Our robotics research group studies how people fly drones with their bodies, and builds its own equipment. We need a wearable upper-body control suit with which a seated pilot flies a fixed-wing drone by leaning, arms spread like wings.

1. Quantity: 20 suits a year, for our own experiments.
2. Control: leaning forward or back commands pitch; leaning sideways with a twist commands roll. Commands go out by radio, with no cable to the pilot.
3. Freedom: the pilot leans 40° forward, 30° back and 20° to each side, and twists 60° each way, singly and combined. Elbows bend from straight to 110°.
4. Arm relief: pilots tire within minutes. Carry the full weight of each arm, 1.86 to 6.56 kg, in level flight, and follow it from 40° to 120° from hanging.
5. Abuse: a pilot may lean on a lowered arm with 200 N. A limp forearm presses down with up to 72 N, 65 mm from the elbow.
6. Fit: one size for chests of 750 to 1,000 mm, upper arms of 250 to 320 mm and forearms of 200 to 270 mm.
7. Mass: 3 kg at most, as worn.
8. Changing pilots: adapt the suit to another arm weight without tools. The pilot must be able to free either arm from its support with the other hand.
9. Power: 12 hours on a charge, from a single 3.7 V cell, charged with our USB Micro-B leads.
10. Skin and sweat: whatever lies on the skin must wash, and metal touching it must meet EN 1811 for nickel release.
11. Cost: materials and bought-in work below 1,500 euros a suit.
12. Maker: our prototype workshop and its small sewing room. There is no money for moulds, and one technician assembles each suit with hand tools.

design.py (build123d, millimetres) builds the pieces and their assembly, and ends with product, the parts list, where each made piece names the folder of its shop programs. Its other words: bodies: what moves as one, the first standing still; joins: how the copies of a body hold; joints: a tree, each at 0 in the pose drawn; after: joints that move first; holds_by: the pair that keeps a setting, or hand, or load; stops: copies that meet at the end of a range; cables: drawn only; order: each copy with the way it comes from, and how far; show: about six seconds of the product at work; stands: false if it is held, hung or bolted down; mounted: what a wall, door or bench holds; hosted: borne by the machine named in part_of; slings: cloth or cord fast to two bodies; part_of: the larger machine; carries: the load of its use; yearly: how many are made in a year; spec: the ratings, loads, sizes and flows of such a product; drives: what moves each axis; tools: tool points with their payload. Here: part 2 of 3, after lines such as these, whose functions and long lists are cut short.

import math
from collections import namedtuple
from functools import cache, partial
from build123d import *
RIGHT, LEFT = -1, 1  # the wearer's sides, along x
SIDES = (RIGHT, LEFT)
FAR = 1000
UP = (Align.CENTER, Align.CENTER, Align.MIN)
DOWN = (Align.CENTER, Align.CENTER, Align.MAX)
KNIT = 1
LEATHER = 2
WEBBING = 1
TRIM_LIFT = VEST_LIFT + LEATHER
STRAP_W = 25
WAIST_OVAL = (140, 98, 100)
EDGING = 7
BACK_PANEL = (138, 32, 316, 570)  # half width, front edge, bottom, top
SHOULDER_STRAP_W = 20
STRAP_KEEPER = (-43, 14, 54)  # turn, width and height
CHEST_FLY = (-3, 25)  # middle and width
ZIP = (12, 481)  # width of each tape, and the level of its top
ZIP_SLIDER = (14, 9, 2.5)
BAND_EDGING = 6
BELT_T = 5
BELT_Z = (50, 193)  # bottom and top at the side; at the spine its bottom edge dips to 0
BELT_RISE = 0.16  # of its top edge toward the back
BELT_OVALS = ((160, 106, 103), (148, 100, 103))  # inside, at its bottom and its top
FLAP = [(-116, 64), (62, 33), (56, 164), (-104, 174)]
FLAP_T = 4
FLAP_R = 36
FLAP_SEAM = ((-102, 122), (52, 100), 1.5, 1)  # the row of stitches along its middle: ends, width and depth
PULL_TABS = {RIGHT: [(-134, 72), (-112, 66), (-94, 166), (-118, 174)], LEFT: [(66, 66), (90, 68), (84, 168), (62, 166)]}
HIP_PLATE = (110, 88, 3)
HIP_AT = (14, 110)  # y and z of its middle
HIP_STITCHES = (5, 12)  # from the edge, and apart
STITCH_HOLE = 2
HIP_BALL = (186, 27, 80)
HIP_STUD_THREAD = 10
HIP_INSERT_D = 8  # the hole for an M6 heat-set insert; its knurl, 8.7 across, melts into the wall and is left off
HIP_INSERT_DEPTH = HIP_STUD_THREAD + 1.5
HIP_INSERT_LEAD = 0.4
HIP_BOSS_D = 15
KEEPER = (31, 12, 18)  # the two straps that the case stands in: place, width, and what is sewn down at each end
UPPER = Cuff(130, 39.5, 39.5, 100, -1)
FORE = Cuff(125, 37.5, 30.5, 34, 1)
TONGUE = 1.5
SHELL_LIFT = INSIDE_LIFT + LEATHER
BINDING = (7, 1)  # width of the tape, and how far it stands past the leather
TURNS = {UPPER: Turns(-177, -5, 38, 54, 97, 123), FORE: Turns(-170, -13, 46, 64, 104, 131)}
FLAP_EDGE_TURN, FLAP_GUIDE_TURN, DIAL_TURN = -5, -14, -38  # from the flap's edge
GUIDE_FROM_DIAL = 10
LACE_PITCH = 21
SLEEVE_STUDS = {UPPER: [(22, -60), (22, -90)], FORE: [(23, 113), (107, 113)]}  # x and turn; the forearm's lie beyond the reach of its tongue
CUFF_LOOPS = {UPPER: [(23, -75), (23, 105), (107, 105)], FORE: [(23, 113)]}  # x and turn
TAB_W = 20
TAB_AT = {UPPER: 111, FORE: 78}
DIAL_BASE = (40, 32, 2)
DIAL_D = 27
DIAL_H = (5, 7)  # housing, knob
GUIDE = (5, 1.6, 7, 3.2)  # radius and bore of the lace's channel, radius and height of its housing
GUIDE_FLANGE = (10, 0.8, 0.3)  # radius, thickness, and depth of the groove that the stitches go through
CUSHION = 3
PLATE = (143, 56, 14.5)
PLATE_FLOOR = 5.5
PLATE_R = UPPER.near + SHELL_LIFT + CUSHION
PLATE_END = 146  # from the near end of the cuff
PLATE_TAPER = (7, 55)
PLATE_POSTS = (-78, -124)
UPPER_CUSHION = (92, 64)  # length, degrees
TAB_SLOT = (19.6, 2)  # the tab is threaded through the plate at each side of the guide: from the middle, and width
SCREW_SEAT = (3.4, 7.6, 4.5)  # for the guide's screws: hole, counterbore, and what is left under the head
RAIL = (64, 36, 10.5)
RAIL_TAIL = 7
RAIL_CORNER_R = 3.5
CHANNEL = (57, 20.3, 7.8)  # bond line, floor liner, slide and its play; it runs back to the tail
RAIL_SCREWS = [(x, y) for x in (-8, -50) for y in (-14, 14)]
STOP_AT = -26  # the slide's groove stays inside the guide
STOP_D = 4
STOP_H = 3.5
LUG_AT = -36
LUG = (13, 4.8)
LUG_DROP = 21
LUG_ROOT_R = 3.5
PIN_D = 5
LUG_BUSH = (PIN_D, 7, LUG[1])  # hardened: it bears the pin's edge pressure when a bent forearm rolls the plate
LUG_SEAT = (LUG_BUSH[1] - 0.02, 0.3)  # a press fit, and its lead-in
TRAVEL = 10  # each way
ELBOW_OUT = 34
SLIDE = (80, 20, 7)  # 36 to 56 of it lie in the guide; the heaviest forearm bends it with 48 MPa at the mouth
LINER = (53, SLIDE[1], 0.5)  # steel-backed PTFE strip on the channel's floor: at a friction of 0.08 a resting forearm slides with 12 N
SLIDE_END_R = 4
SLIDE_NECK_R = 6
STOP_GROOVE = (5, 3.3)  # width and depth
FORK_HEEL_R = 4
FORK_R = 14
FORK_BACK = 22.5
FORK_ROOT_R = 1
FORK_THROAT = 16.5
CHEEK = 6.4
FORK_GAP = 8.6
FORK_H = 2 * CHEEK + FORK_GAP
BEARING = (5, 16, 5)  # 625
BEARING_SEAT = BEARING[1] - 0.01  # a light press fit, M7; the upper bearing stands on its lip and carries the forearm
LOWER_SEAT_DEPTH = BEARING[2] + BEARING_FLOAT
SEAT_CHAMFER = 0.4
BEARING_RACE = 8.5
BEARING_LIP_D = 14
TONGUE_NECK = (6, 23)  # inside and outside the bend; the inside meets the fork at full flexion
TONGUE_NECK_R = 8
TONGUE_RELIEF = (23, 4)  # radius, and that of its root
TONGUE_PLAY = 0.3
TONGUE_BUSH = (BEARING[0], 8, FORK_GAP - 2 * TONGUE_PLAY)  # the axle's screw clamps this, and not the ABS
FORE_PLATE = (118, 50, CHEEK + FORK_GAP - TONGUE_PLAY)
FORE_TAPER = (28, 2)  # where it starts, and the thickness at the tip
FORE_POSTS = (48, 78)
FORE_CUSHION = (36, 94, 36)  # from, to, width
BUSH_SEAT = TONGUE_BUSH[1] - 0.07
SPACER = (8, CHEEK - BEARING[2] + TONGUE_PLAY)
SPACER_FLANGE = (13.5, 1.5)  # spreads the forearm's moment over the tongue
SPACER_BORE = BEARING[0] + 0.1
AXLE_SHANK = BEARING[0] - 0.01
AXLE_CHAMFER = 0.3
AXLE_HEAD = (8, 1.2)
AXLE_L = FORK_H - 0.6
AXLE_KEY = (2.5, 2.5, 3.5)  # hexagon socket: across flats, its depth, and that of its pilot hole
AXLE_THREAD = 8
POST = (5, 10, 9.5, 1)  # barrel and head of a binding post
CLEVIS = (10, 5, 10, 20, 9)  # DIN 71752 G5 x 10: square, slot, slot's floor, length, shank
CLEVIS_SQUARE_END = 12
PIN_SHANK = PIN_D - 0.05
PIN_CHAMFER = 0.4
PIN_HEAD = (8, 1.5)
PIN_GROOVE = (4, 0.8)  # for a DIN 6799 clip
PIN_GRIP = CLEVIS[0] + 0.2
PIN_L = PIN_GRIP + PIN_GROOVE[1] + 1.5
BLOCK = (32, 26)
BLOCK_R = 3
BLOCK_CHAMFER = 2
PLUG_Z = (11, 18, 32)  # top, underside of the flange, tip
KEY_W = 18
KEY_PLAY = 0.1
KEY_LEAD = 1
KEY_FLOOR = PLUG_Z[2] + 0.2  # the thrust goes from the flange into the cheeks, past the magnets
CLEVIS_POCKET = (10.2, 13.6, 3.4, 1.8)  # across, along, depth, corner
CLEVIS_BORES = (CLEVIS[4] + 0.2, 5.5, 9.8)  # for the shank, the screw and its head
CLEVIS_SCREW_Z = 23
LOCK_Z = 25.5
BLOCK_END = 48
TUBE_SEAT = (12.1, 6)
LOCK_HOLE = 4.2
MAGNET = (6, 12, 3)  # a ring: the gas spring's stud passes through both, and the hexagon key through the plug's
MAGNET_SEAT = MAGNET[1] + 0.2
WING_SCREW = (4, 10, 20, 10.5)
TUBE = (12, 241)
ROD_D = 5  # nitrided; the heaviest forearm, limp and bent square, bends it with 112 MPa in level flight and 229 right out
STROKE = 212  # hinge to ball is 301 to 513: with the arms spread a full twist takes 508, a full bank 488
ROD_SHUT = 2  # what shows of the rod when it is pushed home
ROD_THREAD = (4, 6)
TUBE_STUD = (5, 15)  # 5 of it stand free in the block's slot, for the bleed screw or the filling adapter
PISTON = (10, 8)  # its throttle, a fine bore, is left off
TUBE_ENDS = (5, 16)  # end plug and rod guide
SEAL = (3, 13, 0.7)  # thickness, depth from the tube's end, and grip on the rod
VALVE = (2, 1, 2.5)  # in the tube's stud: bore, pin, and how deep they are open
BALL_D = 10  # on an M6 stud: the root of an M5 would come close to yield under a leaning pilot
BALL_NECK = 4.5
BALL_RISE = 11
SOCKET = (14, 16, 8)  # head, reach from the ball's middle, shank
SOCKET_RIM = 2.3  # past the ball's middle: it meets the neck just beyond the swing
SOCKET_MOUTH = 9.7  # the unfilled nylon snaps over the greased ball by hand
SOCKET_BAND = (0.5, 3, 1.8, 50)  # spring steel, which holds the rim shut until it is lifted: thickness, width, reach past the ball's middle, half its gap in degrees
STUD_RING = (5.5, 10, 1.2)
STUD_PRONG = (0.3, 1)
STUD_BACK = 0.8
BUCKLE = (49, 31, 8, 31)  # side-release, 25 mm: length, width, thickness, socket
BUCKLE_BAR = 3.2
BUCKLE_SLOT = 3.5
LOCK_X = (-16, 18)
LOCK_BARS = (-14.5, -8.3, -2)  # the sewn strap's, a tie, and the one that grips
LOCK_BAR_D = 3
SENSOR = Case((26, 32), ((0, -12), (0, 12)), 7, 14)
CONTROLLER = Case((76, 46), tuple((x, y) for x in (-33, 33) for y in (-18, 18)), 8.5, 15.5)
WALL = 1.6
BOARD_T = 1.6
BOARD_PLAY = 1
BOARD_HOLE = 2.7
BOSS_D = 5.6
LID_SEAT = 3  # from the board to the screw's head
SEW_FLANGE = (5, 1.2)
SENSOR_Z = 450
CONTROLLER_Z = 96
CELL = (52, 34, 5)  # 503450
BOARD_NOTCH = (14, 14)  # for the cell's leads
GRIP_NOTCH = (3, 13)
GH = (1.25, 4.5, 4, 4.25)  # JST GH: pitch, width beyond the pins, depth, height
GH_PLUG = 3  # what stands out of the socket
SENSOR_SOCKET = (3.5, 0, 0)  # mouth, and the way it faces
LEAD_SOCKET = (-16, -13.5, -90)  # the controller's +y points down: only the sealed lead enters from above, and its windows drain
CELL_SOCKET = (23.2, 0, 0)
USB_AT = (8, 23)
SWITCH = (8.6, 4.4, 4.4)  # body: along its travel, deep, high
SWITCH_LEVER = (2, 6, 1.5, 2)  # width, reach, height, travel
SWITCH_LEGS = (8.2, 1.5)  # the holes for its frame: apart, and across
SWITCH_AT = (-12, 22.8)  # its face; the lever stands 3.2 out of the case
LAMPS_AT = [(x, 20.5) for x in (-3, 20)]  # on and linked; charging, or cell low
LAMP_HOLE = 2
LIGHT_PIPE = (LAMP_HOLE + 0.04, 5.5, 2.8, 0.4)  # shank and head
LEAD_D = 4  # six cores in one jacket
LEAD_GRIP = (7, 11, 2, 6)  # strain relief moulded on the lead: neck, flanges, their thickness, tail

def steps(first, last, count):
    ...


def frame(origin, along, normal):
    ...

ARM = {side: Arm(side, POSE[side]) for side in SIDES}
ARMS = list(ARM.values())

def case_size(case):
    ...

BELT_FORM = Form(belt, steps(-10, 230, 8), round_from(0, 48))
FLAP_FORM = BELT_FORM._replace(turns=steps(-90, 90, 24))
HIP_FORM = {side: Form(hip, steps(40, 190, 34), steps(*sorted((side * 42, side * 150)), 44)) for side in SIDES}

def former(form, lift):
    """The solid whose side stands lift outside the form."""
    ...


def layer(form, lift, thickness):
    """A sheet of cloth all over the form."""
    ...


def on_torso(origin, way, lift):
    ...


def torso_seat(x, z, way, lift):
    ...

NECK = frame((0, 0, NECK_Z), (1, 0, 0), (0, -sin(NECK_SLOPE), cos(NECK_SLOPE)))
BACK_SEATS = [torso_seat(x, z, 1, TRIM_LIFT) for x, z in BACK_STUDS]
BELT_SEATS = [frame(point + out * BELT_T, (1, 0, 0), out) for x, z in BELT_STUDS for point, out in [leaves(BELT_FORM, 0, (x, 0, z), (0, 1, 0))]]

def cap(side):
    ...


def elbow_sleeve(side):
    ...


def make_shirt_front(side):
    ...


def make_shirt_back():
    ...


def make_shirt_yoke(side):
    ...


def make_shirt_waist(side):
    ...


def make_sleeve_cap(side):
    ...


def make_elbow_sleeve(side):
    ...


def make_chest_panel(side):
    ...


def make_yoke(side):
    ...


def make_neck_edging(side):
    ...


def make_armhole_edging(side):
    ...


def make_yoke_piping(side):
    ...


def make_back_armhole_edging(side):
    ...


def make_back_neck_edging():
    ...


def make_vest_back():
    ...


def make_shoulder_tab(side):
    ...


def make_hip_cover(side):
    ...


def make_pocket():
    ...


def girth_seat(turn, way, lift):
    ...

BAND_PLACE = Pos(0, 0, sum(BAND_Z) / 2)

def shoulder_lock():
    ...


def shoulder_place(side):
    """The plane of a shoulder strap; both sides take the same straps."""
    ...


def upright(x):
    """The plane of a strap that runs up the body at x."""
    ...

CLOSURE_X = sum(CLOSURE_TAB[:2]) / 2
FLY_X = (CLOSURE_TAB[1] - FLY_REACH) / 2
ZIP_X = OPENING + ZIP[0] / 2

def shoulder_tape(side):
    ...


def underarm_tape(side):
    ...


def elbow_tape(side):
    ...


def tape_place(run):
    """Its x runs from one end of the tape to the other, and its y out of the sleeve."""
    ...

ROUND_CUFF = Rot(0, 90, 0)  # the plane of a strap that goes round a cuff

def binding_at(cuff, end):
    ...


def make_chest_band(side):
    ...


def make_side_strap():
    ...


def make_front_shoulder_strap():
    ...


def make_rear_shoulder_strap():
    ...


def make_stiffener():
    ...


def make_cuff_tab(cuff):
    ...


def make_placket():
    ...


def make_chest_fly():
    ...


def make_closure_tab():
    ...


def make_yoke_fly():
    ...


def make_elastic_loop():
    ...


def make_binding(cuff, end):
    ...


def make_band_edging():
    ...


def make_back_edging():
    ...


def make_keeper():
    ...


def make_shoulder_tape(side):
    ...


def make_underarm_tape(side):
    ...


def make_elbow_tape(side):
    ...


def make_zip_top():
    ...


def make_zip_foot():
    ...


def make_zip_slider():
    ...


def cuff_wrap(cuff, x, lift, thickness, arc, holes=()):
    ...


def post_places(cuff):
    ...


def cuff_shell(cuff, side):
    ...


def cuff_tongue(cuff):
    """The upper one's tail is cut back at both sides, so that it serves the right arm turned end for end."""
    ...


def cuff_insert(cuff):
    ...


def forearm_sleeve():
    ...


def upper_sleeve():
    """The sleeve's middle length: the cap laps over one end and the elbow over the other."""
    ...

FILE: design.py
def upper_cushion():
    near = PLATE_END - PLATE[0] + 2 * CUSHION
    return cuff_wrap(UPPER, (near, near + UPPER_CUSHION[0] - 2), SHELL_LIFT, CUSHION, (180 - UPPER_CUSHION[1] / 2, 180 + UPPER_CUSHION[1] / 2),
        [(x, 180, POST[0] + 0.4) for x in post_places(UPPER)])


def rolled(wrap):
    (x0, x1), (r0, r1) = wrap.x, wrap.radii
    with BuildPart() as piece:
        with BuildSketch(Plane.XZ.rotated((wrap.arc[0], 0, 0))):
            Polygon((x0, r0), (x1, r1), (x1, r1 + wrap.thickness), (x0, r0 + wrap.thickness), align=None)
        revolve(axis=Axis.X, revolution_arc=wrap.arc[1] - wrap.arc[0])
        for x, turn, diameter in wrap.holes:
            with Locations(Rot(turn, 0, 0) * Pos(x, 0, r0)):
                Cylinder(diameter / 2, 24, mode=Mode.SUBTRACT)
        for x, width, arc in wrap.slots:  # open to the first edge
            with BuildSketch(Plane.XZ.rotated((wrap.arc[0] - 1, 0, 0))):
                with Locations((x, r0)):
                    Rectangle(width, 4 * wrap.thickness)
            revolve(axis=Axis.X, revolution_arc=arc + 1, mode=Mode.SUBTRACT)
    return piece.part


def make_cuff_shell(cuff, side):
    return rolled(cuff_shell(cuff, side))


def make_cuff_tongue(cuff):
    return rolled(cuff_tongue(cuff))


def make_cuff_insert(cuff):
    return rolled(cuff_insert(cuff))


def make_forearm_sleeve():
    return rolled(forearm_sleeve())


def make_upper_sleeve():
    return rolled(upper_sleeve())


def make_upper_cushion():
    return rolled(upper_cushion())


def make_flap_edging(cuff):
    with BuildPart() as edging:
        Box(cuff.length - 2 * BINDING[0] - 0.6, BINDING[0], WEBBING, align=UP)
    return edging.part


def make_forearm_cushion():
    near, far, wide = FORE_CUSHION
    with BuildPart() as cushion:
        with BuildSketch():
            with Locations(((near + far) / 2, 0)):
                RectangleRounded(far - near, wide, 6)
            with Locations(*((x, 0) for x in FORE_POSTS)):
                Circle(POST[0] / 2 + 0.2, mode=Mode.SUBTRACT)
        extrude(amount=CUSHION)
    return cushion.part


def make_dial_base():
    long, wide, thick = DIAL_BASE
    radius = UPPER.near + SHELL_LIFT
    with BuildPart() as base:
        with BuildSketch(Plane.XY.offset(-6)):
            RectangleRounded(long, wide, 7)
        extrude(amount=6 + thick)
        with Locations((0, 0, -radius)):
            Cylinder(radius + thick, long, rotation=(0, 90, 0), mode=Mode.INTERSECT)
        with Locations((0, 0, -3)):
            Cylinder(DIAL_D / 2 - 1, 3 + DIAL_H[0], align=UP)
        with Locations((0, 0, -radius)):
            Cylinder(radius, 2 * long, rotation=(0, 90, 0), mode=Mode.SUBTRACT)
        with Locations((0, 0, DIAL_H[0])):
            Cylinder(5, 4, align=UP)  # the ratchet's hub
    return base.part


def make_dial_knob():
    with BuildPart() as knob:
        Cylinder(DIAL_D / 2, DIAL_H[1], align=UP)
        fillet(knob.edges().sort_by(Axis.Z)[-1], 2)
        with PolarLocations(DIAL_D / 2 + 0.6, 18):
            Cylinder(1.4, DIAL_H[1], align=UP, mode=Mode.SUBTRACT)
        with Locations((0, 0, DIAL_H[1])):
            Cylinder(DIAL_D / 2 - 5, 0.6, align=DOWN, mode=Mode.SUBTRACT)
        Cylinder(5.1, 4.1, align=UP, mode=Mode.SUBTRACT)
    return knob.part


def make_lace_guide():
    """Sold with the reel: the lace turns in a half ring, whose mouths face -y, and the stitches go through the groove in the thin flange."""
    (bend, bore, housing, high), (rim, thick, groove), radius = GUIDE, GUIDE_FLANGE, UPPER.near + SHELL_LIFT
    with BuildPart() as guide:
        Cylinder(rim, 2 * high)
        with Locations((0, 0, -radius)):
            Cylinder(radius + thick, 3 * rim, rotation=(0, 90, 0), mode=Mode.INTERSECT)
        with BuildPart(mode=Mode.SUBTRACT):
            Cylinder((housing + rim) / 2 + 0.5, 2 * high)
            Cylinder((housing + rim) / 2 - 0.5, 2 * high, mode=Mode.SUBTRACT)
            with Locations((0, 0, -radius)):
                Cylinder(radius + thick - groove, 3 * rim, rotation=(0, 90, 0), mode=Mode.SUBTRACT)
        Cylinder(housing, 2 * high)
        fillet(guide.edges().sort_by(Axis.Z)[-1], 1.2)
        with Locations((0, 0, -radius)):
            Cylinder(radius, 3 * rim, rotation=(0, 90, 0), mode=Mode.SUBTRACT)
        with Locations((0, 0, high / 2)):
            Torus(bend, bore / 2, rotation=(0, 0, -90), mode=Mode.SUBTRACT)
        split(bisect_by=Plane.XZ, keep=Keep.BOTTOM)
    return guide.part


def guide_turn(cuff, k):
    return TURNS[cuff].flap + FLAP_GUIDE_TURN if k % 2 else TURNS[cuff].guide


def dial_seat(arm, cuff):
    return arm.on(cuff, cuff.dial, TURNS[cuff].flap + DIAL_TURN, SHELL_LIFT)


def guide_seats(arm, cuff):
    """The four guides, in the order in which the lace passes them: to and fro between tongue and shell, their mouths facing each other."""
    return [arm.on(cuff, cuff.dial + cuff.way * (GUIDE_FROM_DIAL + LACE_PITCH * k), guide_turn(cuff, k), (TONGUE, SHELL_LIFT)[k % 2])
        * Rot(0, 0, 180 * ((arm.side == LEFT) != k % 2)) for k in range(4)]


# ---- Arm support
def make_upper_plate():
    long, wide, high = PLATE
    with BuildPart() as plate:
        with BuildSketch(Plane.YZ):
            Polygon((-wide / 2 + 6, 0), (wide / 2 - 6, 0), (wide / 2, 7), (wide / 2, high), (-wide / 2, high), (-wide / 2, 7), align=None)
            with Locations((0, PLATE_FLOOR + PLATE_R)):
                Circle(PLATE_R, mode=Mode.SUBTRACT)
        extrude(amount=-long)
        with BuildSketch(Plane.XZ):  # the wings run out toward the elbow
            Polygon((1, PLATE_FLOOR + 0.4), (-PLATE_TAPER[0], PLATE_FLOOR + 0.4), (-PLATE_TAPER[1], high), (-PLATE_TAPER[1], 2 * high), (1, 2 * high), align=None)
        extrude(amount=wide, both=True, mode=Mode.SUBTRACT)
        with BuildSketch():
            with Locations((-long / 2, 0)):
                RectangleRounded(long, wide + 2, 9)
        extrude(amount=high, mode=Mode.INTERSECT)
        with Locations(*((x, y, high) for x, y in RAIL_SCREWS)):
            CounterBoreHole(SCREW_SEAT[0] / 2, SCREW_SEAT[1] / 2, high - SCREW_SEAT[2])
        with BuildSketch():
            with Locations(*((TAB_AT[UPPER] - PLATE_END, way * TAB_SLOT[0]) for way in SIDES)):
                SlotOverall(TAB_W + 2, TAB_SLOT[1])
        extrude(amount=high, mode=Mode.SUBTRACT)
        with Locations(*((x, 0) for x in PLATE_POSTS)):
            Hole(POST[0] / 2 + 0.2)
    return plate.part


def make_slide_guide():
    long, wide, high = RAIL
    with BuildPart() as guide:
        with BuildSketch():
            with Locations((-long / 2, 0)):
                RectangleRounded(long, wide, RAIL_CORNER_R)
        extrude(amount=-high)
        with BuildSketch(Plane.XZ):
            Polygon((-long, RAIL_TAIL - high), (-long, -high), (RAIL_TAIL - long, -high), align=None)
        extrude(amount=wide, both=True, mode=Mode.SUBTRACT)
        with BuildSketch(Plane.XZ):  # the hinge lug
            with Locations((LUG_AT, -LUG_DROP)):
                Circle(LUG[0] / 2)
                Rectangle(LUG[0], LUG_DROP - high, align=(Align.CENTER, Align.MIN))
            with Locations((LUG_AT, -high)):
                Rectangle(LUG[0] + 2 * LUG_ROOT_R, LUG_ROOT_R, align=(Align.CENTER, Align.MAX))
            with Locations(*((LUG_AT + way * (LUG[0] / 2 + LUG_ROOT_R), -high - LUG_ROOT_R) for way in SIDES)):
                Circle(LUG_ROOT_R, mode=Mode.SUBTRACT)
        extrude(amount=LUG[1] / 2, both=True)
        with Locations(Plane((LUG_AT, LUG[1] / 2, -LUG_DROP), z_dir=(0, 1, 0))):
            CounterSinkHole(LUG_SEAT[0] / 2, LUG_SEAT[0] / 2 + LUG_SEAT[1], counter_sink_angle=90)
        with BuildSketch():
            RectangleRounded(2 * CHANNEL[0], CHANNEL[1], RAIL_CORNER_R)
        extrude(amount=-CHANNEL[2], mode=Mode.SUBTRACT)
        with Locations((STOP_AT, 0, -CHANNEL[2])):
            Cylinder(STOP_D / 2, STOP_H, align=UP)
        with Locations(*RAIL_SCREWS):
            Hole(1.5)  # M3
    return guide.part


def make_slide():
    long, wide, thick = SLIDE
    with BuildPart() as slide:
        with BuildSketch() as outline:
            Circle(FORK_R)
            Rectangle(long, wide, align=(Align.MAX, Align.CENTER))
            fillet(outline.vertices().filter_by_position(Axis.X, -FORK_R, -1), SLIDE_NECK_R)
            fillet(outline.vertices().group_by(Axis.X)[0], SLIDE_END_R)
        extrude(amount=-FORK_H)
        with Locations((-FORK_BACK, 0, -thick)):
            Box(long, 2 * wide, FORK_H, align=(Align.MAX, Align.CENTER, Align.MAX), mode=Mode.SUBTRACT)
        fillet(slide.edges().filter_by(Axis.Y).group_by(Axis.Z)[0], FORK_HEEL_R)
        fillet(slide.edges().filter_by(Axis.Y).filter_by_position(Axis.X, -FORK_BACK - 1, 0).sort_by(Axis.Z)[-1], FORK_ROOT_R)
        with BuildSketch(Plane.XY.offset(-thick)):
            with Locations((STOP_AT - ELBOW_OUT, 0)):
                SlotOverall(2 * TRAVEL + STOP_D, STOP_GROOVE[0])
        extrude(amount=STOP_GROOVE[1], mode=Mode.SUBTRACT)
        with Locations((-FORK_THROAT, 0, -CHEEK)):
            Box(3 * FORK_R, 3 * FORK_R, FORK_GAP, align=(Align.MIN, Align.CENTER, Align.MAX), mode=Mode.SUBTRACT)
        Hole(BEARING_LIP_D / 2)
        for face, deep in ((Plane.XY, BEARING[2]), (Plane((0, 0, -FORK_H), z_dir=(0, 0, -1)), LOWER_SEAT_DEPTH)):
            with Locations(face):
                CounterSinkHole(BEARING_SEAT / 2, BEARING[1] / 2 + SEAT_CHAMFER, depth=deep, counter_sink_angle=90)  # seat for a 625 bearing
    return slide.part


def make_slide_liner():
    long, wide, thick = LINER
    with BuildPart() as liner:
        with BuildSketch():
            Rectangle(long, wide, align=(Align.MAX, Align.CENTER))
            with Locations((STOP_AT, 0)):
                Circle(STOP_GROOVE[0] / 2, mode=Mode.SUBTRACT)
        extrude(amount=thick)
    return liner.part


def make_roof_liner():  # the same strip, cut to the guide's outline and held by its screws
    long, wide, _ = RAIL
    with BuildPart() as liner:
        with BuildSketch():
            with Locations((-long / 2, 0)):
                RectangleRounded(long, wide, RAIL_CORNER_R)
            with Locations(*RAIL_SCREWS):
                Circle(SCREW_SEAT[0] / 2, mode=Mode.SUBTRACT)
        extrude(amount=LINER[2])
    return liner.part


def fore_thickness(x):
    long, _, thick = FORE_PLATE
    return thick + (FORE_TAPER[1] - thick) * max(x - FORE_TAPER[0], 0) / (long - FORE_TAPER[0])


def make_forearm_plate(side):
    (long, wide, thick), (inner, outer) = FORE_PLATE, TONGUE_NECK
    edge = [(0, -inner), (24, -inner), (60, -wide / 2), (long, -wide / 2), (long, wide / 2), (60, wide / 2), (6, outer), (-4, FORK_R - 1)]
    with BuildPart() as plate:
        with BuildSketch() as outline:
            Polygon(*[(x, side * y) for x, y in edge][::side], align=None)
            fillet(outline.vertices().group_by(Axis.X)[-1] + outline.vertices().filter_by_position(Axis.X, 5, 7), 6)
            fillet(outline.vertices().filter_by_position(Axis.X, 20, 62), 20)
            Circle(FORK_R)
            fillet(outline.vertices().sort_by_distance((FORK_R, -side * inner, 0))[0], TONGUE_NECK_R)
        extrude(amount=-thick)
        with BuildSketch(Plane.XZ):
            Polygon((FORE_TAPER[0], -thick), (long, -FORE_TAPER[1]), (long, -thick), align=None)
        extrude(amount=wide, both=True, mode=Mode.SUBTRACT)
        with BuildPart(Pos(0, 0, -CHEEK - TONGUE_PLAY), mode=Mode.SUBTRACT) as relief:  # room for the fork's upper cheek
            Cylinder(TONGUE_RELIEF[0], thick, align=UP)
            fillet(relief.edges().sort_by(Axis.Z)[0], TONGUE_RELIEF[1])
        Hole(BUSH_SEAT / 2)
        with Locations(*((x, 0, -PLATE_FLOOR) for x in FORE_POSTS)):
            Hole(POST[0] / 2 + 0.2)
            Cylinder(4.5, thick, align=DOWN, mode=Mode.SUBTRACT)
    return plate.part


def make_elbow_axle():
    with BuildPart() as axle:
        Cylinder(AXLE_HEAD[0] / 2, AXLE_HEAD[1], align=UP)
        Cylinder(AXLE_SHANK / 2, AXLE_L, align=DOWN)
        chamfer([axle.edges().sort_by(Axis.Z)[end] for end in (0, -1)], AXLE_CHAMFER)
        with Locations((0, 0, -AXLE_L)):
            Cylinder(1.5, AXLE_THREAD, align=UP, mode=Mode.SUBTRACT)  # M3
            Cylinder(1.25, AXLE_THREAD + 2, align=UP, mode=Mode.SUBTRACT)
        with BuildSketch(Plane.XY.offset(AXLE_HEAD[1])):
            RegularPolygon(AXLE_KEY[0] / 2, 6, major_radius=False)
        extrude(amount=-AXLE_KEY[1], mode=Mode.SUBTRACT)
        with Locations((0, 0, AXLE_HEAD[1])):
            Hole(AXLE_KEY[0] / 2, depth=AXLE_KEY[2])
    return axle.part


def make_elbow_spacer():
    with BuildPart() as spacer:
        Cylinder(SPACER[0] / 2, SPACER[1], align=UP)
        Cylinder(SPACER_FLANGE[0] / 2, SPACER_FLANGE[1], align=UP)
        Hole(SPACER_BORE / 2)
    return spacer.part


def make_hinge_pin():
    with BuildPart() as pin:
        Cylinder(PIN_HEAD[0] / 2, PIN_HEAD[1], align=UP)
        Cylinder(PIN_SHANK / 2, PIN_L, align=DOWN)
        chamfer([pin.edges().sort_by(Axis.Z)[end] for end in (0, -1)], PIN_CHAMFER)
        with Locations((0, 0, -PIN_GRIP)):
            Cylinder(PIN_D, PIN_GROOVE[1], align=DOWN, mode=Mode.SUBTRACT)
            Cylinder(PIN_GROOVE[0] / 2, PIN_GROOVE[1], align=DOWN)
    return pin.part


def make_clevis():
    square, slot, floor, long, shank = CLEVIS
    with BuildPart() as clevis:
        with Locations((0, 0, -6)):
            Box(square, square, 6 + CLEVIS_SQUARE_END + 2, align=UP)
        fillet(clevis.edges().filter_by(Axis.Y).group_by(Axis.Z)[0], 4)
        with Locations((0, 0, floor)):
            Cylinder(shank / 2, long - floor, align=UP)
            Cylinder(2.5, long - floor, align=UP, mode=Mode.SUBTRACT)  # M5
            Box(2 * square, slot, 2 * floor, align=DOWN, mode=Mode.SUBTRACT)
        Cylinder(PIN_D / 2, 2 * square, rotation=(90, 0, 0), mode=Mode.SUBTRACT)
    return clevis.part


def make_connector_plug():
    (top, flange, tip), (shank, screw, head) = PLUG_Z, CLEVIS_BORES
    across, along, deep, corner = CLEVIS_POCKET
    with BuildPart() as plug:
        with BuildSketch(Plane.XY.offset(top)):
            RectangleRounded(*BLOCK, BLOCK_R)
        extrude(amount=flange - top)
        chamfer(plug.faces().sort_by(Axis.Z)[0].edges(), BLOCK_CHAMFER)
        with Locations((0, 0, flange)):
            Box(KEY_W, BLOCK[1], tip - flange, align=UP)
        chamfer(plug.faces().sort_by(Axis.Z)[-1].edges().filter_by(Axis.Y), KEY_LEAD)
        with BuildSketch(Plane.XY.offset(top)):  # its flats clock the clevis
            RectangleRounded(across, along, corner)
        extrude(amount=deep, mode=Mode.SUBTRACT)
        with Locations((0, 0, top)):
            Cylinder(shank / 2, CLEVIS[3] - top, align=UP, mode=Mode.SUBTRACT)
        with Locations((0, 0, tip)):
            CounterBoreHole(screw / 2, head / 2, tip - CLEVIS_SCREW_Z)
            Hole(MAGNET_SEAT / 2, depth=MAGNET[2])
        with Locations((0, 0, LOCK_Z)):
            Cylinder(LOCK_HOLE / 2, BLOCK[0], rotation=(0, 90, 0), mode=Mode.SUBTRACT)
    return plug.part


def make_connector_block():
    flange, gap = PLUG_Z[1], KEY_W / 2 + KEY_PLAY
    with BuildPart() as block:
        with BuildSketch(Plane.XY.offset(flange)):
            RectangleRounded(*BLOCK, BLOCK_R)
        extrude(amount=BLOCK_END - flange)
        chamfer(block.faces().sort_by(Axis.Z)[-1].edges(), BLOCK_CHAMFER)
        with BuildSketch(Plane.XZ):
            Polygon((0, flange), (gap + KEY_LEAD, flange), (gap, flange + KEY_LEAD), (gap, KEY_FLOOR), (0, KEY_FLOOR), align=None)
            mirror(about=Plane.YZ)
        extrude(amount=BLOCK[1], both=True, mode=Mode.SUBTRACT)
        with Locations((0, 0, KEY_FLOOR)):
            Cylinder(MAGNET_SEAT / 2, MAGNET[2], align=UP, mode=Mode.SUBTRACT)
        with Locations((0, 0, BLOCK_END)):
            CounterBoreHole(TUBE_STUD[0] / 2, TUBE_SEAT[0] / 2, TUBE_SEAT[1])  # M5, for the gas spring
        with Locations(Pos(0, 0, LOCK_Z) * Rot(0, 90, 0)):
            Cylinder(WING_SCREW[0] / 2, BLOCK[0], align=DOWN, mode=Mode.SUBTRACT)  # M4, for the wing screw
    return block.part


def make_hip_plate(side):
    wide, high, _ = HIP_PLATE
    with BuildPart() as plate:
        with BuildSketch(Plane.YZ):
            with Locations(HIP_AT):
                RectangleRounded(wide, high, 14)
        extrude(amount=side * 2 * HIP_BALL[0])
        add(former(BELT_FORM, BELT_T + 0.1), mode=Mode.SUBTRACT)
        add(former(HIP_FORM[side], 0), mode=Mode.INTERSECT)
        with BuildSketch(Plane.YZ):
            inset, pitch = HIP_STITCHES
            with Locations(HIP_AT):
                with GridLocations(wide - 2 * inset, pitch, 2, 6):
                    Circle(STITCH_HOLE / 2)
            with Locations((HIP_AT[0], HIP_AT[1] - high / 2 + inset)):
                with GridLocations(pitch, 0, 7, 1):
                    Circle(STITCH_HOLE / 2)
        extrude(amount=side * 2 * HIP_BALL[0], mode=Mode.SUBTRACT)
        with Locations(ARM[side].stud):
            Cylinder(HIP_BOSS_D / 2, HIP_STUD_THREAD + 4, align=DOWN)
            CounterSinkHole(HIP_INSERT_D / 2, HIP_INSERT_D / 2 + HIP_INSERT_LEAD, depth=HIP_INSERT_DEPTH, counter_sink_angle=90)
    return plate.part


def make_gas_tube():
    diameter, long = TUBE
    with BuildPart() as tube:
        Cylinder(diameter / 2, long, align=UP)
        fillet(tube.edges().filter_by(GeomType.CIRCLE), 1.2)
        Cylinder(TUBE_STUD[0] / 2, TUBE_STUD[1], align=DOWN)
        with BuildSketch(Plane.XY.offset(-TUBE_STUD[1])):  # the valve: a bleed screw on the stud presses its pin
            Circle(VALVE[0] / 2)
            Circle(VALVE[1] / 2, mode=Mode.SUBTRACT)
        extrude(amount=VALVE[2], mode=Mode.SUBTRACT)
        with Locations((0, 0, long - TUBE_ENDS[1] / 2)):
            Torus(diameter / 2 + 0.5, 1, mode=Mode.SUBTRACT)  # rolled in, to hold the guide and its seal
        with Locations((0, 0, long - TUBE_ENDS[1])):
            Cylinder(PISTON[0] / 2 + 0.05, STROKE + PISTON[1], align=DOWN, mode=Mode.SUBTRACT)
            Cylinder(ROD_D / 2 + 0.05, TUBE_ENDS[1], align=UP, mode=Mode.SUBTRACT)
        with Locations((0, 0, long - SEAL[1])):
            Cylinder(PISTON[0] / 2 - 0.5, SEAL[0], align=UP, mode=Mode.SUBTRACT)
    return tube.part


def make_gas_rod():
    long = ROD_SHUT + TUBE_ENDS[1] + STROKE
    with BuildPart() as rod:
        Cylinder(ROD_THREAD[0] / 2, ROD_THREAD[1], align=UP)
        Cylinder(ROD_D / 2, long, align=DOWN)
        with Locations((0, 0, -long)):
            Cylinder(PISTON[0] / 2, PISTON[1], align=DOWN)
    return rod.part


def make_ball_stud():
    with BuildPart() as stud:
        with BuildSketch():
            RegularPolygon(4, 6, major_radius=False)
        extrude(amount=2.5)
        Cylinder(BALL_NECK / 2, BALL_RISE, align=UP)
        Cylinder(3, HIP_STUD_THREAD, align=DOWN)
        with Locations((0, 0, BALL_RISE)):
            Sphere(BALL_D / 2)
    return stud.part


def make_ball_socket():
    head, reach, shank = SOCKET
    with BuildPart() as socket:
        with Locations((0, 0, -SOCKET_RIM)):
            Cylinder(head / 2, SOCKET_RIM + head / 2, align=UP)
        fillet(socket.edges().sort_by(Axis.Z)[-1], 0.38 * head)
        with Locations(Pos(reach, 0, 0) * Rot(0, 90, 0)):
            Cylinder(shank / 2, reach - BALL_D / 2, align=DOWN)
            Cylinder(ROD_THREAD[0] / 2, ROD_THREAD[1] + 2, align=DOWN, mode=Mode.SUBTRACT)
        with Locations((0, 0, -SOCKET_RIM)):
            Box(head, 2 * head, head, align=DOWN, mode=Mode.SUBTRACT)
        Sphere(BALL_D / 2 + 0.04, rotation=(0, 0, 90), mode=Mode.SUBTRACT)
        Cylinder(SOCKET_MOUTH / 2, SOCKET_RIM, align=DOWN, mode=Mode.SUBTRACT)
    return socket.part


def make_socket_band():
    thick, wide, low, gap = SOCKET_BAND
    with BuildPart() as band:
        with BuildSketch(Plane.XZ.rotated((0, 0, gap))):
            with Locations((SOCKET[0] / 2, -low)):
                Rectangle(thick, wide, align=Align.MIN)
        revolve(axis=Axis.Z, revolution_arc=360 - 2 * gap)
    return band.part


# ---- Belt: a motorcycle kidney belt, bought
def belt_side_view(below, above):
    """What lies between two heights over the belt's sloping top edge, and above its bottom."""
    with BuildPart() as band:
        with BuildSketch(Plane.YZ):
            low = [(y, BELT_Z[1] + BELT_RISE * y + below if below else BELT_Z[0]) for y in (-120, 120)]
            Polygon(*low, *((y, BELT_Z[1] + BELT_RISE * y + above) for y in (120, -120)), align=None)
        extrude(amount=HIP_BALL[0], both=True)
        if not below:
            with BuildSketch(Plane.XZ):
                with BuildLine():
                    ends = [(side * BELT_OVALS[0][0], BELT_Z[0]) for side in SIDES]
                    ThreePointArc(ends[0], (0, 0), ends[1])
                    Line(*ends)
                make_face()
            extrude(amount=120, dir=(0, 1, 0))
    return band.part


def make_belt():
    with BuildPart() as band:
        add(layer(BELT_FORM, 0, BELT_T))
        add(belt_side_view(0, 0), mode=Mode.INTERSECT)
    return band.part


def make_belt_binding():
    with BuildPart() as band:
        add(layer(BELT_FORM, BELT_T, WEBBING))
        add(belt_side_view(-EDGING, 0), mode=Mode.INTERSECT)
    return band.part


def flap_outline(inset):
    with BuildSketch(Plane.XZ) as outline:
        Polygon(*FLAP, align=None)
        fillet(outline.vertices().group_by(Axis.X)[-1] + outline.vertices().group_by(Axis.X)[-2], FLAP_R)
        if inset:
            offset(amount=-inset)
    return outline.sketch


def make_belt_flap():
    *ends, wide, deep = FLAP_SEAM
    with BuildPart() as flap:
        extrude(flap_outline(0), amount=FAR)
        add(layer(FLAP_FORM, BELT_T + WEBBING, FLAP_T), mode=Mode.INTERSECT)
        with BuildPart(mode=Mode.SUBTRACT):
            with BuildSketch(Plane.XZ):
                Polygon(*((x, z + way * wide / 2) for way in SIDES for x, z in ends[::-way]), align=None)
            extrude(amount=FAR)
            add(layer(FLAP_FORM, BELT_T + WEBBING + FLAP_T - deep, 2 * deep), mode=Mode.INTERSECT)
    return flap.part


def make_flap_binding():
    with BuildPart() as edging:
        extrude(flap_outline(0), amount=FAR)
        extrude(flap_outline(EDGING), amount=FAR, mode=Mode.SUBTRACT)
        add(layer(FLAP_FORM, BELT_T + WEBBING + FLAP_T, WEBBING), mode=Mode.INTERSECT)
    return edging.part


def make_pull_tab(side):
    with BuildPart() as tab:
        with BuildSketch(Plane.XZ) as outline:
            Polygon(*PULL_TABS[side], align=None)
            fillet(outline.vertices(), 3)
        extrude(amount=FAR)
        add(layer(FLAP_FORM, BELT_T + (2 * WEBBING + FLAP_T) * (side == RIGHT), 3), mode=Mode.INTERSECT)
    return tab.part


# ---- Buckles and studs, bought
def make_buckle_socket():
    _, wide, thick, long = BUCKLE
    deep = long - 1.6 * BUCKLE_BAR - BUCKLE_SLOT
    with BuildPart() as socket:
        with BuildSketch():
            with Locations((-long / 2, 0)):
                RectangleRounded(long, wide, 3)
            with Locations(*((-13.5, way * 0.62 * wide) for way in SIDES)):
                Ellipse(7, 8.4, mode=Mode.SUBTRACT)
        extrude(amount=thick)
        with BuildSketch(Plane.XZ):
            Polygon((0, 0), (0, thick), (-0.7 * deep, thick), (-long, 0.7 * thick), (-long, 0.3 * thick), (-0.7 * deep, 0), align=None)
        extrude(amount=wide, both=True, mode=Mode.INTERSECT)
        with Locations((-deep / 2, 0, thick / 2)):
            Box(deep, 0.84 * wide, thick - 4, mode=Mode.SUBTRACT)
        with Locations((BUCKLE_BAR + BUCKLE_SLOT / 2 - long, 0)):
            Box(BUCKLE_SLOT, STRAP_W + 1, 3 * thick, mode=Mode.SUBTRACT)
    return socket.part


def make_buckle_plug():
    whole, wide, thick, socket = BUCKLE
    long = whole - socket
    with BuildPart() as plug:
        with BuildSketch(Plane.XZ):
            Polygon((0.1, 0), (0.1, thick), (0.2 * long, thick), (long, 0.7 * thick), (long, 0.3 * thick), (0.2 * long, 0), align=None)
        extrude(amount=wide / 2, both=True)
        fillet(plug.edges().group_by(Axis.X)[-1].filter_by(Axis.Z), 2)
        with BuildSketch(Plane.XY.offset(2.1)):
            Polygon((1, 10), (1, 12.8), (-19, 12.8), (-21, 8), (-21, 6), (-12, 10), align=None)
            mirror(about=Plane.XZ)
            with Locations((-8, 0)):
                Rectangle(18, 3.7)
        extrude(amount=thick - 4.2)
        with Locations(*((long - BUCKLE_BAR - BUCKLE_SLOT / 2 - k * (BUCKLE_BAR + BUCKLE_SLOT), 0) for k in (0, 1))):
            Box(BUCKLE_SLOT, STRAP_W + 1, 3 * thick, mode=Mode.SUBTRACT)
    return plug.part


def make_ladder_lock(strap):
    rear, front = LOCK_X
    with BuildPart() as lock:
        with BuildSketch() as outline:
            with Locations(((rear + front) / 2, 0)):
                Rectangle(front - rear, strap + 6)
            fillet(outline.vertices().group_by(Axis.X)[-1], 9)
            fillet(outline.vertices().group_by(Axis.X)[0], 2)
            with Locations((3.5, 0)):
                Rectangle(-2 * rear, strap + 1, align=(Align.MAX, Align.CENTER), mode=Mode.SUBTRACT)
        extrude(amount=5.5)
        with BuildSketch(Plane.XZ):  # the lifting tab thins toward its tip
            Polygon((3, 5.5), (front, 2.5), (front, 5.5), align=None)
        extrude(amount=strap, both=True, mode=Mode.SUBTRACT)
        with BuildSketch(Plane.XZ):
            with Locations(*((x, LOCK_BAR_D / 2 + 0.05) for x in LOCK_BARS)):
                Circle(LOCK_BAR_D / 2 - 0.05)
        extrude(amount=strap / 2 + 1, both=True)
    return lock.part


def prongs():
    return PolarLocations(sum(STUD_RING[:2]) / 4, 5)


def make_stud_cap(grip):  # an open ring whose prongs pierce the cloth; a stud's four parts are drawn as two
    bore, outside, high = STUD_RING
    with BuildPart() as cap_half:
        Cylinder(outside / 2, high, align=UP)
        Hole(bore / 2)
        fillet(cap_half.edges().group_by(Axis.Z)[-1], 0.75 * high)
        with prongs():
            Box(*STUD_PRONG, grip + STUD_BACK, align=DOWN)
    return cap_half.part


def make_stud_back():
    with BuildPart() as back:
        Cylinder(STUD_RING[1] / 2, STUD_BACK, align=DOWN)
        with prongs():
            Box(*STUD_PRONG, STUD_BACK, align=DOWN, mode=Mode.SUBTRACT)
    return back.part

def make_binding_post():
    barrel, long, head, high = POST
    with BuildPart() as post:
        Cylinder(head / 2, high, align=UP)
        fillet(post.edges().sort_by(Axis.Z)[-1], 0.8)
        Cylinder(barrel / 2, long, align=DOWN)
        with Locations((0, 0, -long)):
            Cylinder(2, long - 2, align=UP, mode=Mode.SUBTRACT)  # M4
    return post.part


# ---- Electronics
def gh_width(pins):
    return GH[0] * (pins - 1) + GH[1]


def on_board(case, x, y, turn=0):
    return Pos(x, y, case.deck + BOARD_T) * Rot(0, 0, turn)


GRIP_H = 2 * (SENSOR.rim - SENSOR.deck - BOARD_T) - GH[3]
GRIP_AT = {  # in the middle of the wall
    SENSOR: ((SENSOR.board[0] + WALL) / 2 + BOARD_PLAY, *SENSOR_SOCKET[1:]),
    CONTROLLER: (LEAD_SOCKET[0], -(CONTROLLER.board[1] + WALL) / 2 - BOARD_PLAY, LEAD_SOCKET[2]),
}
WINDOWS = {  # place on the board, width, bottom over the board
    case: [(GRIP_AT[case], LEAD_GRIP[0] + 0.2, (GH[3] - GRIP_H) / 2), *more]
    for case, more in ((SENSOR, ()), (CONTROLLER, (((*USB_AT, 90), 12, -3.2), ((*SWITCH_AT, 90), SWITCH_LEVER[0] + SWITCH_LEVER[3] + 2, 0.6))))
}


def sewing_holes():
    wide, high = case_size(SENSOR)
    return [(x, way * (high + SEW_FLANGE[0]) / 2) for x in steps(-12, 12, 4) for way in SIDES]


def make_case(case):
    wide, high = case_size(case)
    with BuildPart() as box:
        with BuildSketch():
            RectangleRounded(wide, high, 4)
        extrude(amount=case.rim)
        if case == SENSOR:
            with BuildSketch():
                RectangleRounded(wide, high + 2 * SEW_FLANGE[0], 4)
                with Locations(*sewing_holes()):
                    Circle(STITCH_HOLE / 2, mode=Mode.SUBTRACT)
            extrude(amount=SEW_FLANGE[1])
        with BuildSketch(Plane.XY.offset(WALL)):
            RectangleRounded(wide - 2 * WALL, high - 2 * WALL, 4 - WALL)
            with Locations(*case.holes):
                Circle(BOSS_D / 2, mode=Mode.SUBTRACT)
        extrude(amount=case.rim, mode=Mode.SUBTRACT)
        with Locations(*((x, y, case.deck) for x, y in case.holes)):
            Cylinder(BOSS_D / 2 + 0.1, case.rim, align=UP, mode=Mode.SUBTRACT)
            Hole(0.85, depth=5.4)
        for place, width, bottom in WINDOWS[case]:
            with Locations(on_board(case, *place) * Pos(0, 0, bottom)):
                Box(5 * WALL, width, case.rim, align=UP, mode=Mode.SUBTRACT)
    return box.part


def make_lid(case):
    wide, high = case_size(case)
    board_top = case.deck + BOARD_T
    with BuildPart() as lid:
        with BuildSketch(Plane.XY.offset(case.rim)):
            RectangleRounded(wide, high, 4)
        extrude(amount=WALL)
        chamfer(lid.faces().sort_by(Axis.Z)[-1].edges(), 0.6)
        with BuildSketch(Plane.XY.offset(case.rim)):  # a pilot at each corner
            RectangleRounded(wide - 2 * WALL - 0.5, high - 2 * WALL - 0.5, 3.5 - WALL)
            Rectangle(wide - 2 * WALL - 3.5, high - 2 * WALL - 3.5, mode=Mode.SUBTRACT)
            Rectangle(wide - 16, high, mode=Mode.SUBTRACT)
            Rectangle(wide, high - 16, mode=Mode.SUBTRACT)
        extrude(amount=-1.6)
        with Locations(*((x, y, board_top) for x, y in case.holes)):
            Cone(BOSS_D / 2 + 0.3, BOSS_D / 2 + 1, case.rim - board_top, align=UP)
        with Locations(*((x, y, case.rim + WALL) for x, y in case.holes)):
            CounterBoreHole(1.25, 2.3, case.rim + WALL - board_top - LID_SEAT)
        if case == CONTROLLER:
            with Locations(*LAMPS_AT):
                Hole(LAMP_HOLE / 2)
    return lid.part


def board_outline(case):
    (wide, high), (deep, across) = case.board, BOARD_NOTCH
    with BuildSketch() as outline:
        RectangleRounded(wide, high, 2)
        if case == CONTROLLER:
            with Locations((wide / 2, 0)):
                RectangleRounded(2 * deep, across, 2, mode=Mode.SUBTRACT)
        x, y, turn = GRIP_AT[case]
        with Locations((min(x, wide / 2), max(y, -high / 2))):
            RectangleRounded(2 * GRIP_NOTCH[0], GRIP_NOTCH[1], 2, rotation=turn, mode=Mode.SUBTRACT)
    return outline.sketch


def make_board(case):
    with BuildPart() as board:
        extrude(board_outline(case), amount=BOARD_T)
        with Locations(*case.holes):
            Hole(BOARD_HOLE / 2)
        if case == CONTROLLER:
            with Locations((SWITCH_AT[0], SWITCH_AT[1] - SWITCH[1] / 2)):
                with GridLocations(SWITCH_LEGS[0], 0, 2, 1):
                    Hole(SWITCH_LEGS[1] / 2)
    return board.part


def make_gh_socket(pins):
    with BuildPart() as socket:
        Box(GH[2], gh_width(pins), GH[3], align=(Align.MAX, Align.CENTER, Align.MIN))
        with Locations((0, 0, 0.7)):
            Box(GH[2] - 1, gh_width(pins) - 2, GH[3] - 1.3, align=(Align.MAX, Align.CENTER, Align.MIN), mode=Mode.SUBTRACT)
    return socket.part


def make_gh_plug(pins):
    with BuildPart() as plug:
        with Locations((0, 0, 0.72)):
            Box(GH[2] - 1, gh_width(pins) - 2.04, GH[3] - 1.34, align=(Align.MAX, Align.CENTER, Align.MIN))
        with Locations((0, 0, 0.3)):
            Box(GH_PLUG, gh_width(pins) - 1, GH[3] - 0.3, align=(Align.MIN, Align.CENTER, Align.MIN))
    return plug.part


def make_lead_grip():
    neck, flange, thick, tail = LEAD_GRIP
    groove = WALL + 0.2
    with BuildPart() as grip:
        Box(groove, neck, GRIP_H)
        with GridLocations(groove + thick, 0, 2, 1):
            Box(thick, flange, GRIP_H)
        with Locations(Pos(groove / 2 + thick, 0, 0) * Rot(0, 90, 0)):
            Cone(GRIP_H / 2 - 0.2, LEAD_D / 2 + 0.5, tail, align=UP)
            Cylinder(LEAD_D / 2, 4 * tail, mode=Mode.SUBTRACT)
    return grip.part


def make_usb_socket():  # USB Micro-B
    with BuildPart() as socket:
        with BuildSketch(Plane.YZ.offset(0.6)):
            Polygon((-2.9, 0), (2.9, 0), (3.75, 0.9), (3.75, 2.45), (-3.75, 2.45), (-3.75, 0.9), align=None)
        extrude(amount=-5.6)
        with BuildSketch(Plane.YZ.offset(0.6)):
            Polygon((-2.7, 0.3), (2.7, 0.3), (3.45, 1.05), (3.45, 2.15), (-3.45, 2.15), (-3.45, 1.05), align=None)
        extrude(amount=-3.5, mode=Mode.SUBTRACT)
    return socket.part


def make_power_switch():  # its pins and frame legs, soldered through the board, are left off
    (long, deep, high), (wide, _, thick, stroke) = SWITCH, SWITCH_LEVER
    with BuildPart() as switch:
        Box(deep, long, high, align=(Align.MAX, Align.CENTER, Align.MIN))
        with Locations((0, 0, high / 2)):
            Box(2, wide + stroke, thick + 0.2, mode=Mode.SUBTRACT)
    return switch.part


def make_switch_lever():
    wide, reach, thick, stroke = SWITCH_LEVER
    with BuildPart() as lever:
        with Locations((-0.95, -stroke / 2, SWITCH[2] / 2)):
            Box(reach + 0.95, wide, thick, align=(Align.MIN, Align.CENTER, Align.CENTER))
    return lever.part


def make_light_pipe():
    shank, long, head, high = LIGHT_PIPE
    with BuildPart() as pipe:
        Cylinder(head / 2, high, align=UP)
        fillet(pipe.edges().sort_by(Axis.Z)[-1], 0.3)
        Cylinder(shank / 2, long, align=DOWN)
    return pipe.part


def make_cell():
    with BuildPart() as cell:
        Box(*CELL, align=UP)
        fillet(cell.edges().filter_by(Axis.X), 1.5)
    return cell.part


# ---- Standard parts
def make_button_screw(d, length):  # ISO 7380
    head, high, key = {3: (5.7, 1.65, 2), 4: (7.6, 2.2, 2.5), 5: (9.5, 2.75, 3)}[d]
    with BuildPart() as screw:
        Cylinder(head / 2, high, align=UP)
        fillet(screw.edges().sort_by(Axis.Z)[-1], 0.8 * high)
        Cylinder(d / 2, length, align=DOWN)
        with BuildSketch(Plane.XY.offset(high)):
            RegularPolygon(key / 2, 6, major_radius=False)
        extrude(amount=-0.6 * high, mode=Mode.SUBTRACT)
    return screw.part


def make_collar_screw():  # ISO 7380-2 M3 x 12
    with BuildPart() as screw:
        Cylinder(2.6, 1.65, align=UP)
        fillet(screw.edges().sort_by(Axis.Z)[-1], 0.9)
        Cylinder(3.45, 0.7, align=UP)
        Cylinder(1.5, 12, align=DOWN)
        with BuildSketch(Plane.XY.offset(1.65)):
            RegularPolygon(1, 6, major_radius=False)
        extrude(amount=-1, mode=Mode.SUBTRACT)
    return screw.part


def make_tapping_screw():  # 2.2 x 9.5
    with BuildPart() as screw:
        Cylinder(2.1, 1.8, align=UP)
        fillet(screw.edges().sort_by(Axis.Z)[-1], 0.8)
        Cylinder(1.1, 9.5, align=DOWN)
        chamfer(screw.edges().sort_by(Axis.Z)[0], 0.8)
        with Locations((0, 0, 1.8)):
            for turn in (0, 90):
                Box(2.2, 0.5, 1, rotation=(0, 0, turn), align=DOWN, mode=Mode.SUBTRACT)
    return screw.part


def make_wing_screw():
    d, long, across, high = WING_SCREW
    with BuildPart() as screw:
        Cone(d, d - 0.5, 4.6, align=UP)
        for way in SIDES:
            with BuildSketch(Plane.XZ):
                with Locations((way * (across / 2 - 3.3), high - 3.3)):
                    Circle(3.3)
                with Locations((way * 1.75, 2.5)):
                    Rectangle(1.75, 3.2)
                make_hull()
            extrude(amount=1, both=True)
        Cylinder(d / 2, long, align=DOWN)
    return screw.part


def make_ring(bore, outside, thick, align=UP):
    with BuildPart() as disc:
        Cylinder(outside / 2, thick, align=align)
        Hole(bore / 2)
    return disc.part


def make_clip():  # DIN 6799 4
    with BuildPart() as clip:
        with BuildSketch():
            Circle(4.5)
            Circle(PIN_GROOVE[0] / 2, mode=Mode.SUBTRACT)
            Polygon((0, -1.67), (1.2, -1.67), (5, -3), (5, 3), (1.2, 1.67), (0, 1.67), align=None, mode=Mode.SUBTRACT)
        extrude(amount=0.7)
    return clip.part


# ---- Places
FLIP = Rot(180, 0, 0)
CUFFS = (UPPER, FORE)
SENSOR_PLACE = frame((0, WAIST_OVAL[2] + TRIM_LIFT, SENSOR_Z), (-1, 0, 0), (0, 1, 0))
CONTROLLER_PLACE = frame((0, BELT_OVALS[0][2] + BELT_T, CONTROLLER_Z), (1, 0, 0), (0, 1, 0))
CASE_PLACE = {SENSOR: SENSOR_PLACE, CONTROLLER: CONTROLLER_PLACE}
LEAD_PLACES = [SENSOR_PLACE * on_board(SENSOR, *SENSOR_SOCKET), CONTROLLER_PLACE * on_board(CONTROLLER, *LEAD_SOCKET)]
GRIP_PLACES = [place * on_board(case, *GRIP_AT[case]) * Pos(0, 0, GH[3] / 2) for case, place in CASE_PLACE.items()]
CELL_PLUG_PLACE = CONTROLLER_PLACE * on_board(CONTROLLER, *CELL_SOCKET)
SWITCH_PLACE = CONTROLLER_PLACE * on_board(CONTROLLER, *SWITCH_AT, 90)
SLIDER_PLACE = torso_seat(0, ZIP[1] - ZIP_SLIDER[0] / 2, -1, 0)
SLEEVE_SEATS = {cuff: [arm.on(cuff, *place, SHELL_LIFT) for arm in ARMS for place in SLEEVE_STUDS[cuff]] for cuff in CUFFS}
SLEEVE_GRIP = {UPPER: SHELL_LIFT + 2 * KNIT, FORE: SHELL_LIFT + KNIT}
TAB_SEATS = [arm.on(cuff, TAB_AT[cuff], way * TURNS[cuff].tab, SHELL_LIFT + WEBBING) for arm in ARMS for cuff in CUFFS for way in SIDES]
TAB_GRIP = WEBBING + LEATHER
POST_GRIP = LEATHER + CUSHION + PLATE_FLOOR
POST_SEATS = [
    place * Pos(x, 0, top + CUSHION + LEATHER) for arm in ARMS for place, row, top in ((arm.plate, PLATE_POSTS, PLATE_FLOOR),
        (arm.forearm, FORE_POSTS, 0)) for x in row
]
DIAL_SEATS = [dial_seat(arm, cuff) for arm in ARMS for cuff in CUFFS]
STANDING = Rot(90, 0, 0)  # a loop on its seat
CUFF_LOOP_SEATS = [arm.on(cuff, *place, SHELL_LIFT) for arm in ARMS for cuff in CUFFS for place in CUFF_LOOPS[cuff]]
BACK_LOOP_SEATS = [frame(middle, (b.position - a.position).cross(out), out) for a, b in zip(BACK_SEATS[-4:-2], BACK_SEATS[-2:])  # between each pair of studs
    for middle, out in [on_torso(((a.position.X + b.position.X) / 2, 0, (a.position.Z + b.position.Z) / 2), (0, 1, 0), TRIM_LIFT - WEBBING / 2)]]
KEEPER_SEAT = girth_seat(STRAP_KEEPER[0], 1, TRIM_LIFT) * Rot(0, 0, 90)
BEARING_SEATS = [arm.elbow * Pos(0, 0, z) for arm in ARMS for z in (-BEARING[2], -FORK_H)]
PIN_SEATS = [arm.strut * Rot(90, 0, 0) * Pos(0, 0, CLEVIS[0] / 2) for arm in ARMS]


def turned(arm, cuff, arc):
    return arm.cuffs[cuff] * Rot(arm.side * sum(arc) / 2, 0, 0)


def binding_place(arm, cuff, end):
    return arm.cuffs[cuff] * Pos(binding_at(cuff, end), 0, 0) * Rot(0, 0, 180 * (arm.side == RIGHT)) * ROUND_CUFF


def end_for_end(arm):
    return Pos(UPPER.length, 0, 0) * Rot(0, 0, 180) if arm.side == RIGHT else Location()


if __name__ == "__main__":
    side_elastic, front_strap, rear_strap = make_side_strap(), make_front_shoulder_strap(), make_rear_shoulder_strap()
    side_lock, top_lock = make_ladder_lock(STRAP_W), make_ladder_lock(SHOULDER_STRAP_W)
    tongue, insert, tab, flap_edging = ({cuff: make(cuff) for cuff in CUFFS} for make in (make_cuff_tongue, make_cuff_insert, make_cuff_tab, make_flap_edging))
    upper_binding, elbow_binding, wrist_binding, wrist_sleeve = make_binding(UPPER, 0), make_binding(FORE, 0), make_binding(FORE, 1), make_forearm_sleeve()
    dial_base, dial_knob, lace_guide = make_dial_base(), make_dial_knob(), make_lace_guide()
    upper_pad, fore_pad, post, post_screw = make_upper_cushion(), make_forearm_cushion(), make_binding_post(), make_button_screw(4, 6)
    upper_plate, slide_guide, slide, guide_screw = make_upper_plate(), make_slide_guide(), make_slide(), make_collar_screw()
    liner, elbow_bush, light_pipe, mid_sleeve = make_slide_liner(), make_ring(*TONGUE_BUSH), make_light_pipe(), make_upper_sleeve()
    zip_top, zip_foot, band_edge, case_keeper = make_zip_top(), make_zip_foot(), make_band_edging(), make_keeper()
    inner_ring, outer_ring = make_ring(BEARING[0], BEARING_RACE, BEARING[2]), make_ring(BEARING_RACE + 0.1, BEARING[1], BEARING[2])
    axle, spacer, axle_washer, axle_screw = make_elbow_axle(), make_elbow_spacer(), make_ring(3.2, 7, 0.5), make_button_screw(3, 6)
    hinge_pin, clip, clevis, clevis_screw = make_hinge_pin(), make_clip(), make_clevis(), make_button_screw(5, 10)
    plug, block, magnet, wing_screw = make_connector_plug(), make_connector_block(), make_ring(*MAGNET), make_wing_screw()
    gas_tube, gas_rod, gas_seal = make_gas_tube(), make_gas_rod(), make_ring(ROD_D - SEAL[2], PISTON[0] - 1, SEAL[0])
    ball_stud, ball_socket, insert_m6 = make_ball_stud(), make_ball_socket(), make_ring(6, HIP_INSERT_D, HIP_STUD_THREAD, DOWN)
    socket_band, roof_liner, lug_bush, loop = make_socket_band(), make_roof_liner(), make_ring(*LUG_BUSH), make_elastic_loop()
    vest_stud, cuff_stud, stud_back = make_stud_cap(TRIM_LIFT), make_stud_cap(TAB_GRIP), make_stud_back()
    belt_stud, sleeve_stud = make_stud_cap(BELT_T + KNIT), {cuff: make_stud_cap(SLEEVE_GRIP[cuff]) for cuff in CUFFS}
    lead_socket, lead_plug, lead_grip, case_screw = make_gh_socket(6), make_gh_plug(6), make_lead_grip(), make_tapping_screw()

    assembly = Compound(children=[
        Location() * make_belt(),  # Belt-1
        Location() * make_belt_binding(),  # Belt binding-1
        Location() * make_belt_flap(),  # Belt flap-1
        Location() * make_flap_binding(),  # Belt flap binding-1
        Location() * make_pull_tab(RIGHT),  # Belt tab right-1
        Location() * make_pull_tab(LEFT),  # Belt tab left-1
        Location() * make_hip_plate(RIGHT),  # Hip plate right-1
        Location() * make_hip_plate(LEFT),  # Hip plate left-1
        Location() * make_hip_cover(RIGHT),  # Hip cover right-1
        Location() * make_hip_cover(LEFT),  # Hip cover left-1
        *[arm.stud * insert_m6 for arm in ARMS],  # Hip insert
        *[arm.stud * ball_stud for arm in ARMS],  # Ball stud
        Location() * make_pocket(),  # Pocket-1
        *[upright(side * KEEPER[0]) * case_keeper for side in SIDES],  # Case keeper
        CONTROLLER_PLACE * make_case(CONTROLLER),  # Controller case-1
        CONTROLLER_PLACE * make_lid(CONTROLLER),  # Controller lid-1
        CONTROLLER_PLACE * Pos(0, 0, CONTROLLER.deck) * make_board(CONTROLLER),  # Controller board-1
        CONTROLLER_PLACE * Pos(-2, 0, WALL) * make_cell(),  # Cell-1
        CONTROLLER_PLACE * on_board(CONTROLLER, *USB_AT, 90) * make_usb_socket(),  # Charging socket-1
        SWITCH_PLACE * make_power_switch(),  # Power switch-1
        SWITCH_PLACE * make_switch_lever(),  # Switch lever-1
        *[CONTROLLER_PLACE * Pos(x, y, CONTROLLER.rim + WALL) * light_pipe for x, y in LAMPS_AT],  # Light pipe
        CELL_PLUG_PLACE * make_gh_socket(3),  # Cell socket-1
        CELL_PLUG_PLACE * make_gh_plug(3),  # Cell plug-1
        SENSOR_PLACE * make_case(SENSOR),  # Sensor case-1
        SENSOR_PLACE * make_lid(SENSOR),  # Sensor lid-1
        SENSOR_PLACE * Pos(0, 0, SENSOR.deck) * make_board(SENSOR),  # Sensor board-1
        *[place * lead_socket for place in LEAD_PLACES],  # Lead socket
        *[place * lead_plug for place in LEAD_PLACES],  # Lead plug
        *[place * lead_grip for place in GRIP_PLACES],  # Lead grip
        *[place * on_board(case, x, y) * Pos(0, 0, LID_SEAT) * case_screw for case, place in CASE_PLACE.items() for x, y in case.holes],  # Case screw
        Location() * make_shirt_waist(RIGHT),  # Shirt waist right-1
        Location() * make_shirt_waist(LEFT),  # Shirt waist left-1
        *[seat * belt_stud for seat in BELT_SEATS],  # Belt stud
        *[seat * Pos(0, 0, -BELT_T - KNIT) * stud_back for seat in BELT_SEATS],  # Belt stud back
        upright(0) * make_placket(),  # Placket-1
        *[upright(side * ZIP_X) * zip_foot for side in SIDES],  # Zip foot
        *[upright(side * ZIP_X) * zip_top for side in SIDES],  # Zip top
        SLIDER_PLACE * make_zip_slider(),  # Zip slider-1
        Location() * make_shirt_front(RIGHT),  # Shirt front right-1
        Location() * make_shirt_front(LEFT),  # Shirt front left-1
        Location() * make_shirt_back(),  # Shirt back-1
        NECK * make_shirt_yoke(RIGHT),  # Shirt yoke right-1
        NECK * make_shirt_yoke(LEFT),  # Shirt yoke left-1
        cap(RIGHT).place * make_sleeve_cap(RIGHT),  # Sleeve cap right-1
        cap(LEFT).place * make_sleeve_cap(LEFT),  # Sleeve cap left-1
        elbow_sleeve(RIGHT).place * make_elbow_sleeve(RIGHT),  # Elbow sleeve right-1
        elbow_sleeve(LEFT).place * make_elbow_sleeve(LEFT),  # Elbow sleeve left-1
        *[arm.upper * mid_sleeve for arm in ARMS],  # Upper sleeve
        *[arm.fore * wrist_sleeve for arm in ARMS],  # Forearm sleeve
        tape_place(shoulder_tape(RIGHT)) * make_shoulder_tape(RIGHT),  # Shoulder tape right-1
        tape_place(shoulder_tape(LEFT)) * make_shoulder_tape(LEFT),  # Shoulder tape left-1
        tape_place(underarm_tape(RIGHT)) * make_underarm_tape(RIGHT),  # Underarm tape right-1
        tape_place(underarm_tape(LEFT)) * make_underarm_tape(LEFT),  # Underarm tape left-1
        tape_place(elbow_tape(RIGHT)) * make_elbow_tape(RIGHT),  # Elbow tape right-1
        tape_place(elbow_tape(LEFT)) * make_elbow_tape(LEFT),  # Elbow tape left-1
        Location() * make_chest_panel(RIGHT),  # Chest panel right-1
        Location() * make_chest_panel(LEFT),  # Chest panel left-1
        NECK * make_yoke(RIGHT),  # Yoke right-1
        NECK * make_yoke(LEFT),  # Yoke left-1
        NECK * make_neck_edging(RIGHT),  # Neck edging right-1
        NECK * make_neck_edging(LEFT),  # Neck edging left-1
        NECK * make_armhole_edging(RIGHT),  # Armhole edging right-1
        NECK * make_armhole_edging(LEFT),  # Armhole edging left-1
        NECK * make_yoke_piping(RIGHT),  # Yoke piping right-1
        NECK * make_yoke_piping(LEFT),  # Yoke piping left-1
        upright(CHEST_FLY[0]) * make_chest_fly(),  # Chest fly-1
        upright(CLOSURE_X) * make_closure_tab(),  # Closure tab-1
        upright(FLY_X) * make_yoke_fly(),  # Yoke fly-1
        Pos(0, 0, SENSOR_Z) * make_stiffener(),  # Back stiffener-1
        Location() * make_vest_back(),  # Vest back-1
        Pos(0, 0, BACK_PANEL[2] + BAND_EDGING / 2) * make_back_edging(),  # Back edging-1
        Location() * make_back_armhole_edging(RIGHT),  # Back armhole edging right-1
        Location() * make_back_armhole_edging(LEFT),  # Back armhole edging left-1
        Location() * make_back_neck_edging(),  # Back neck edging-1
        Location() * make_shoulder_tab(RIGHT),  # Shoulder tab right-1
        Location() * make_shoulder_tab(LEFT),  # Shoulder tab left-1
        *[shoulder_place(side) * shoulder_lock() * top_lock for side in SIDES],  # Shoulder lock
        *[shoulder_place(side) * front_strap for side in SIDES],  # Front shoulder strap
        *[shoulder_place(side) * rear_strap for side in SIDES],  # Rear shoulder strap
        BAND_PLACE * make_chest_band(RIGHT),  # Chest band right-1
        BAND_PLACE * make_chest_band(LEFT),  # Chest band left-1
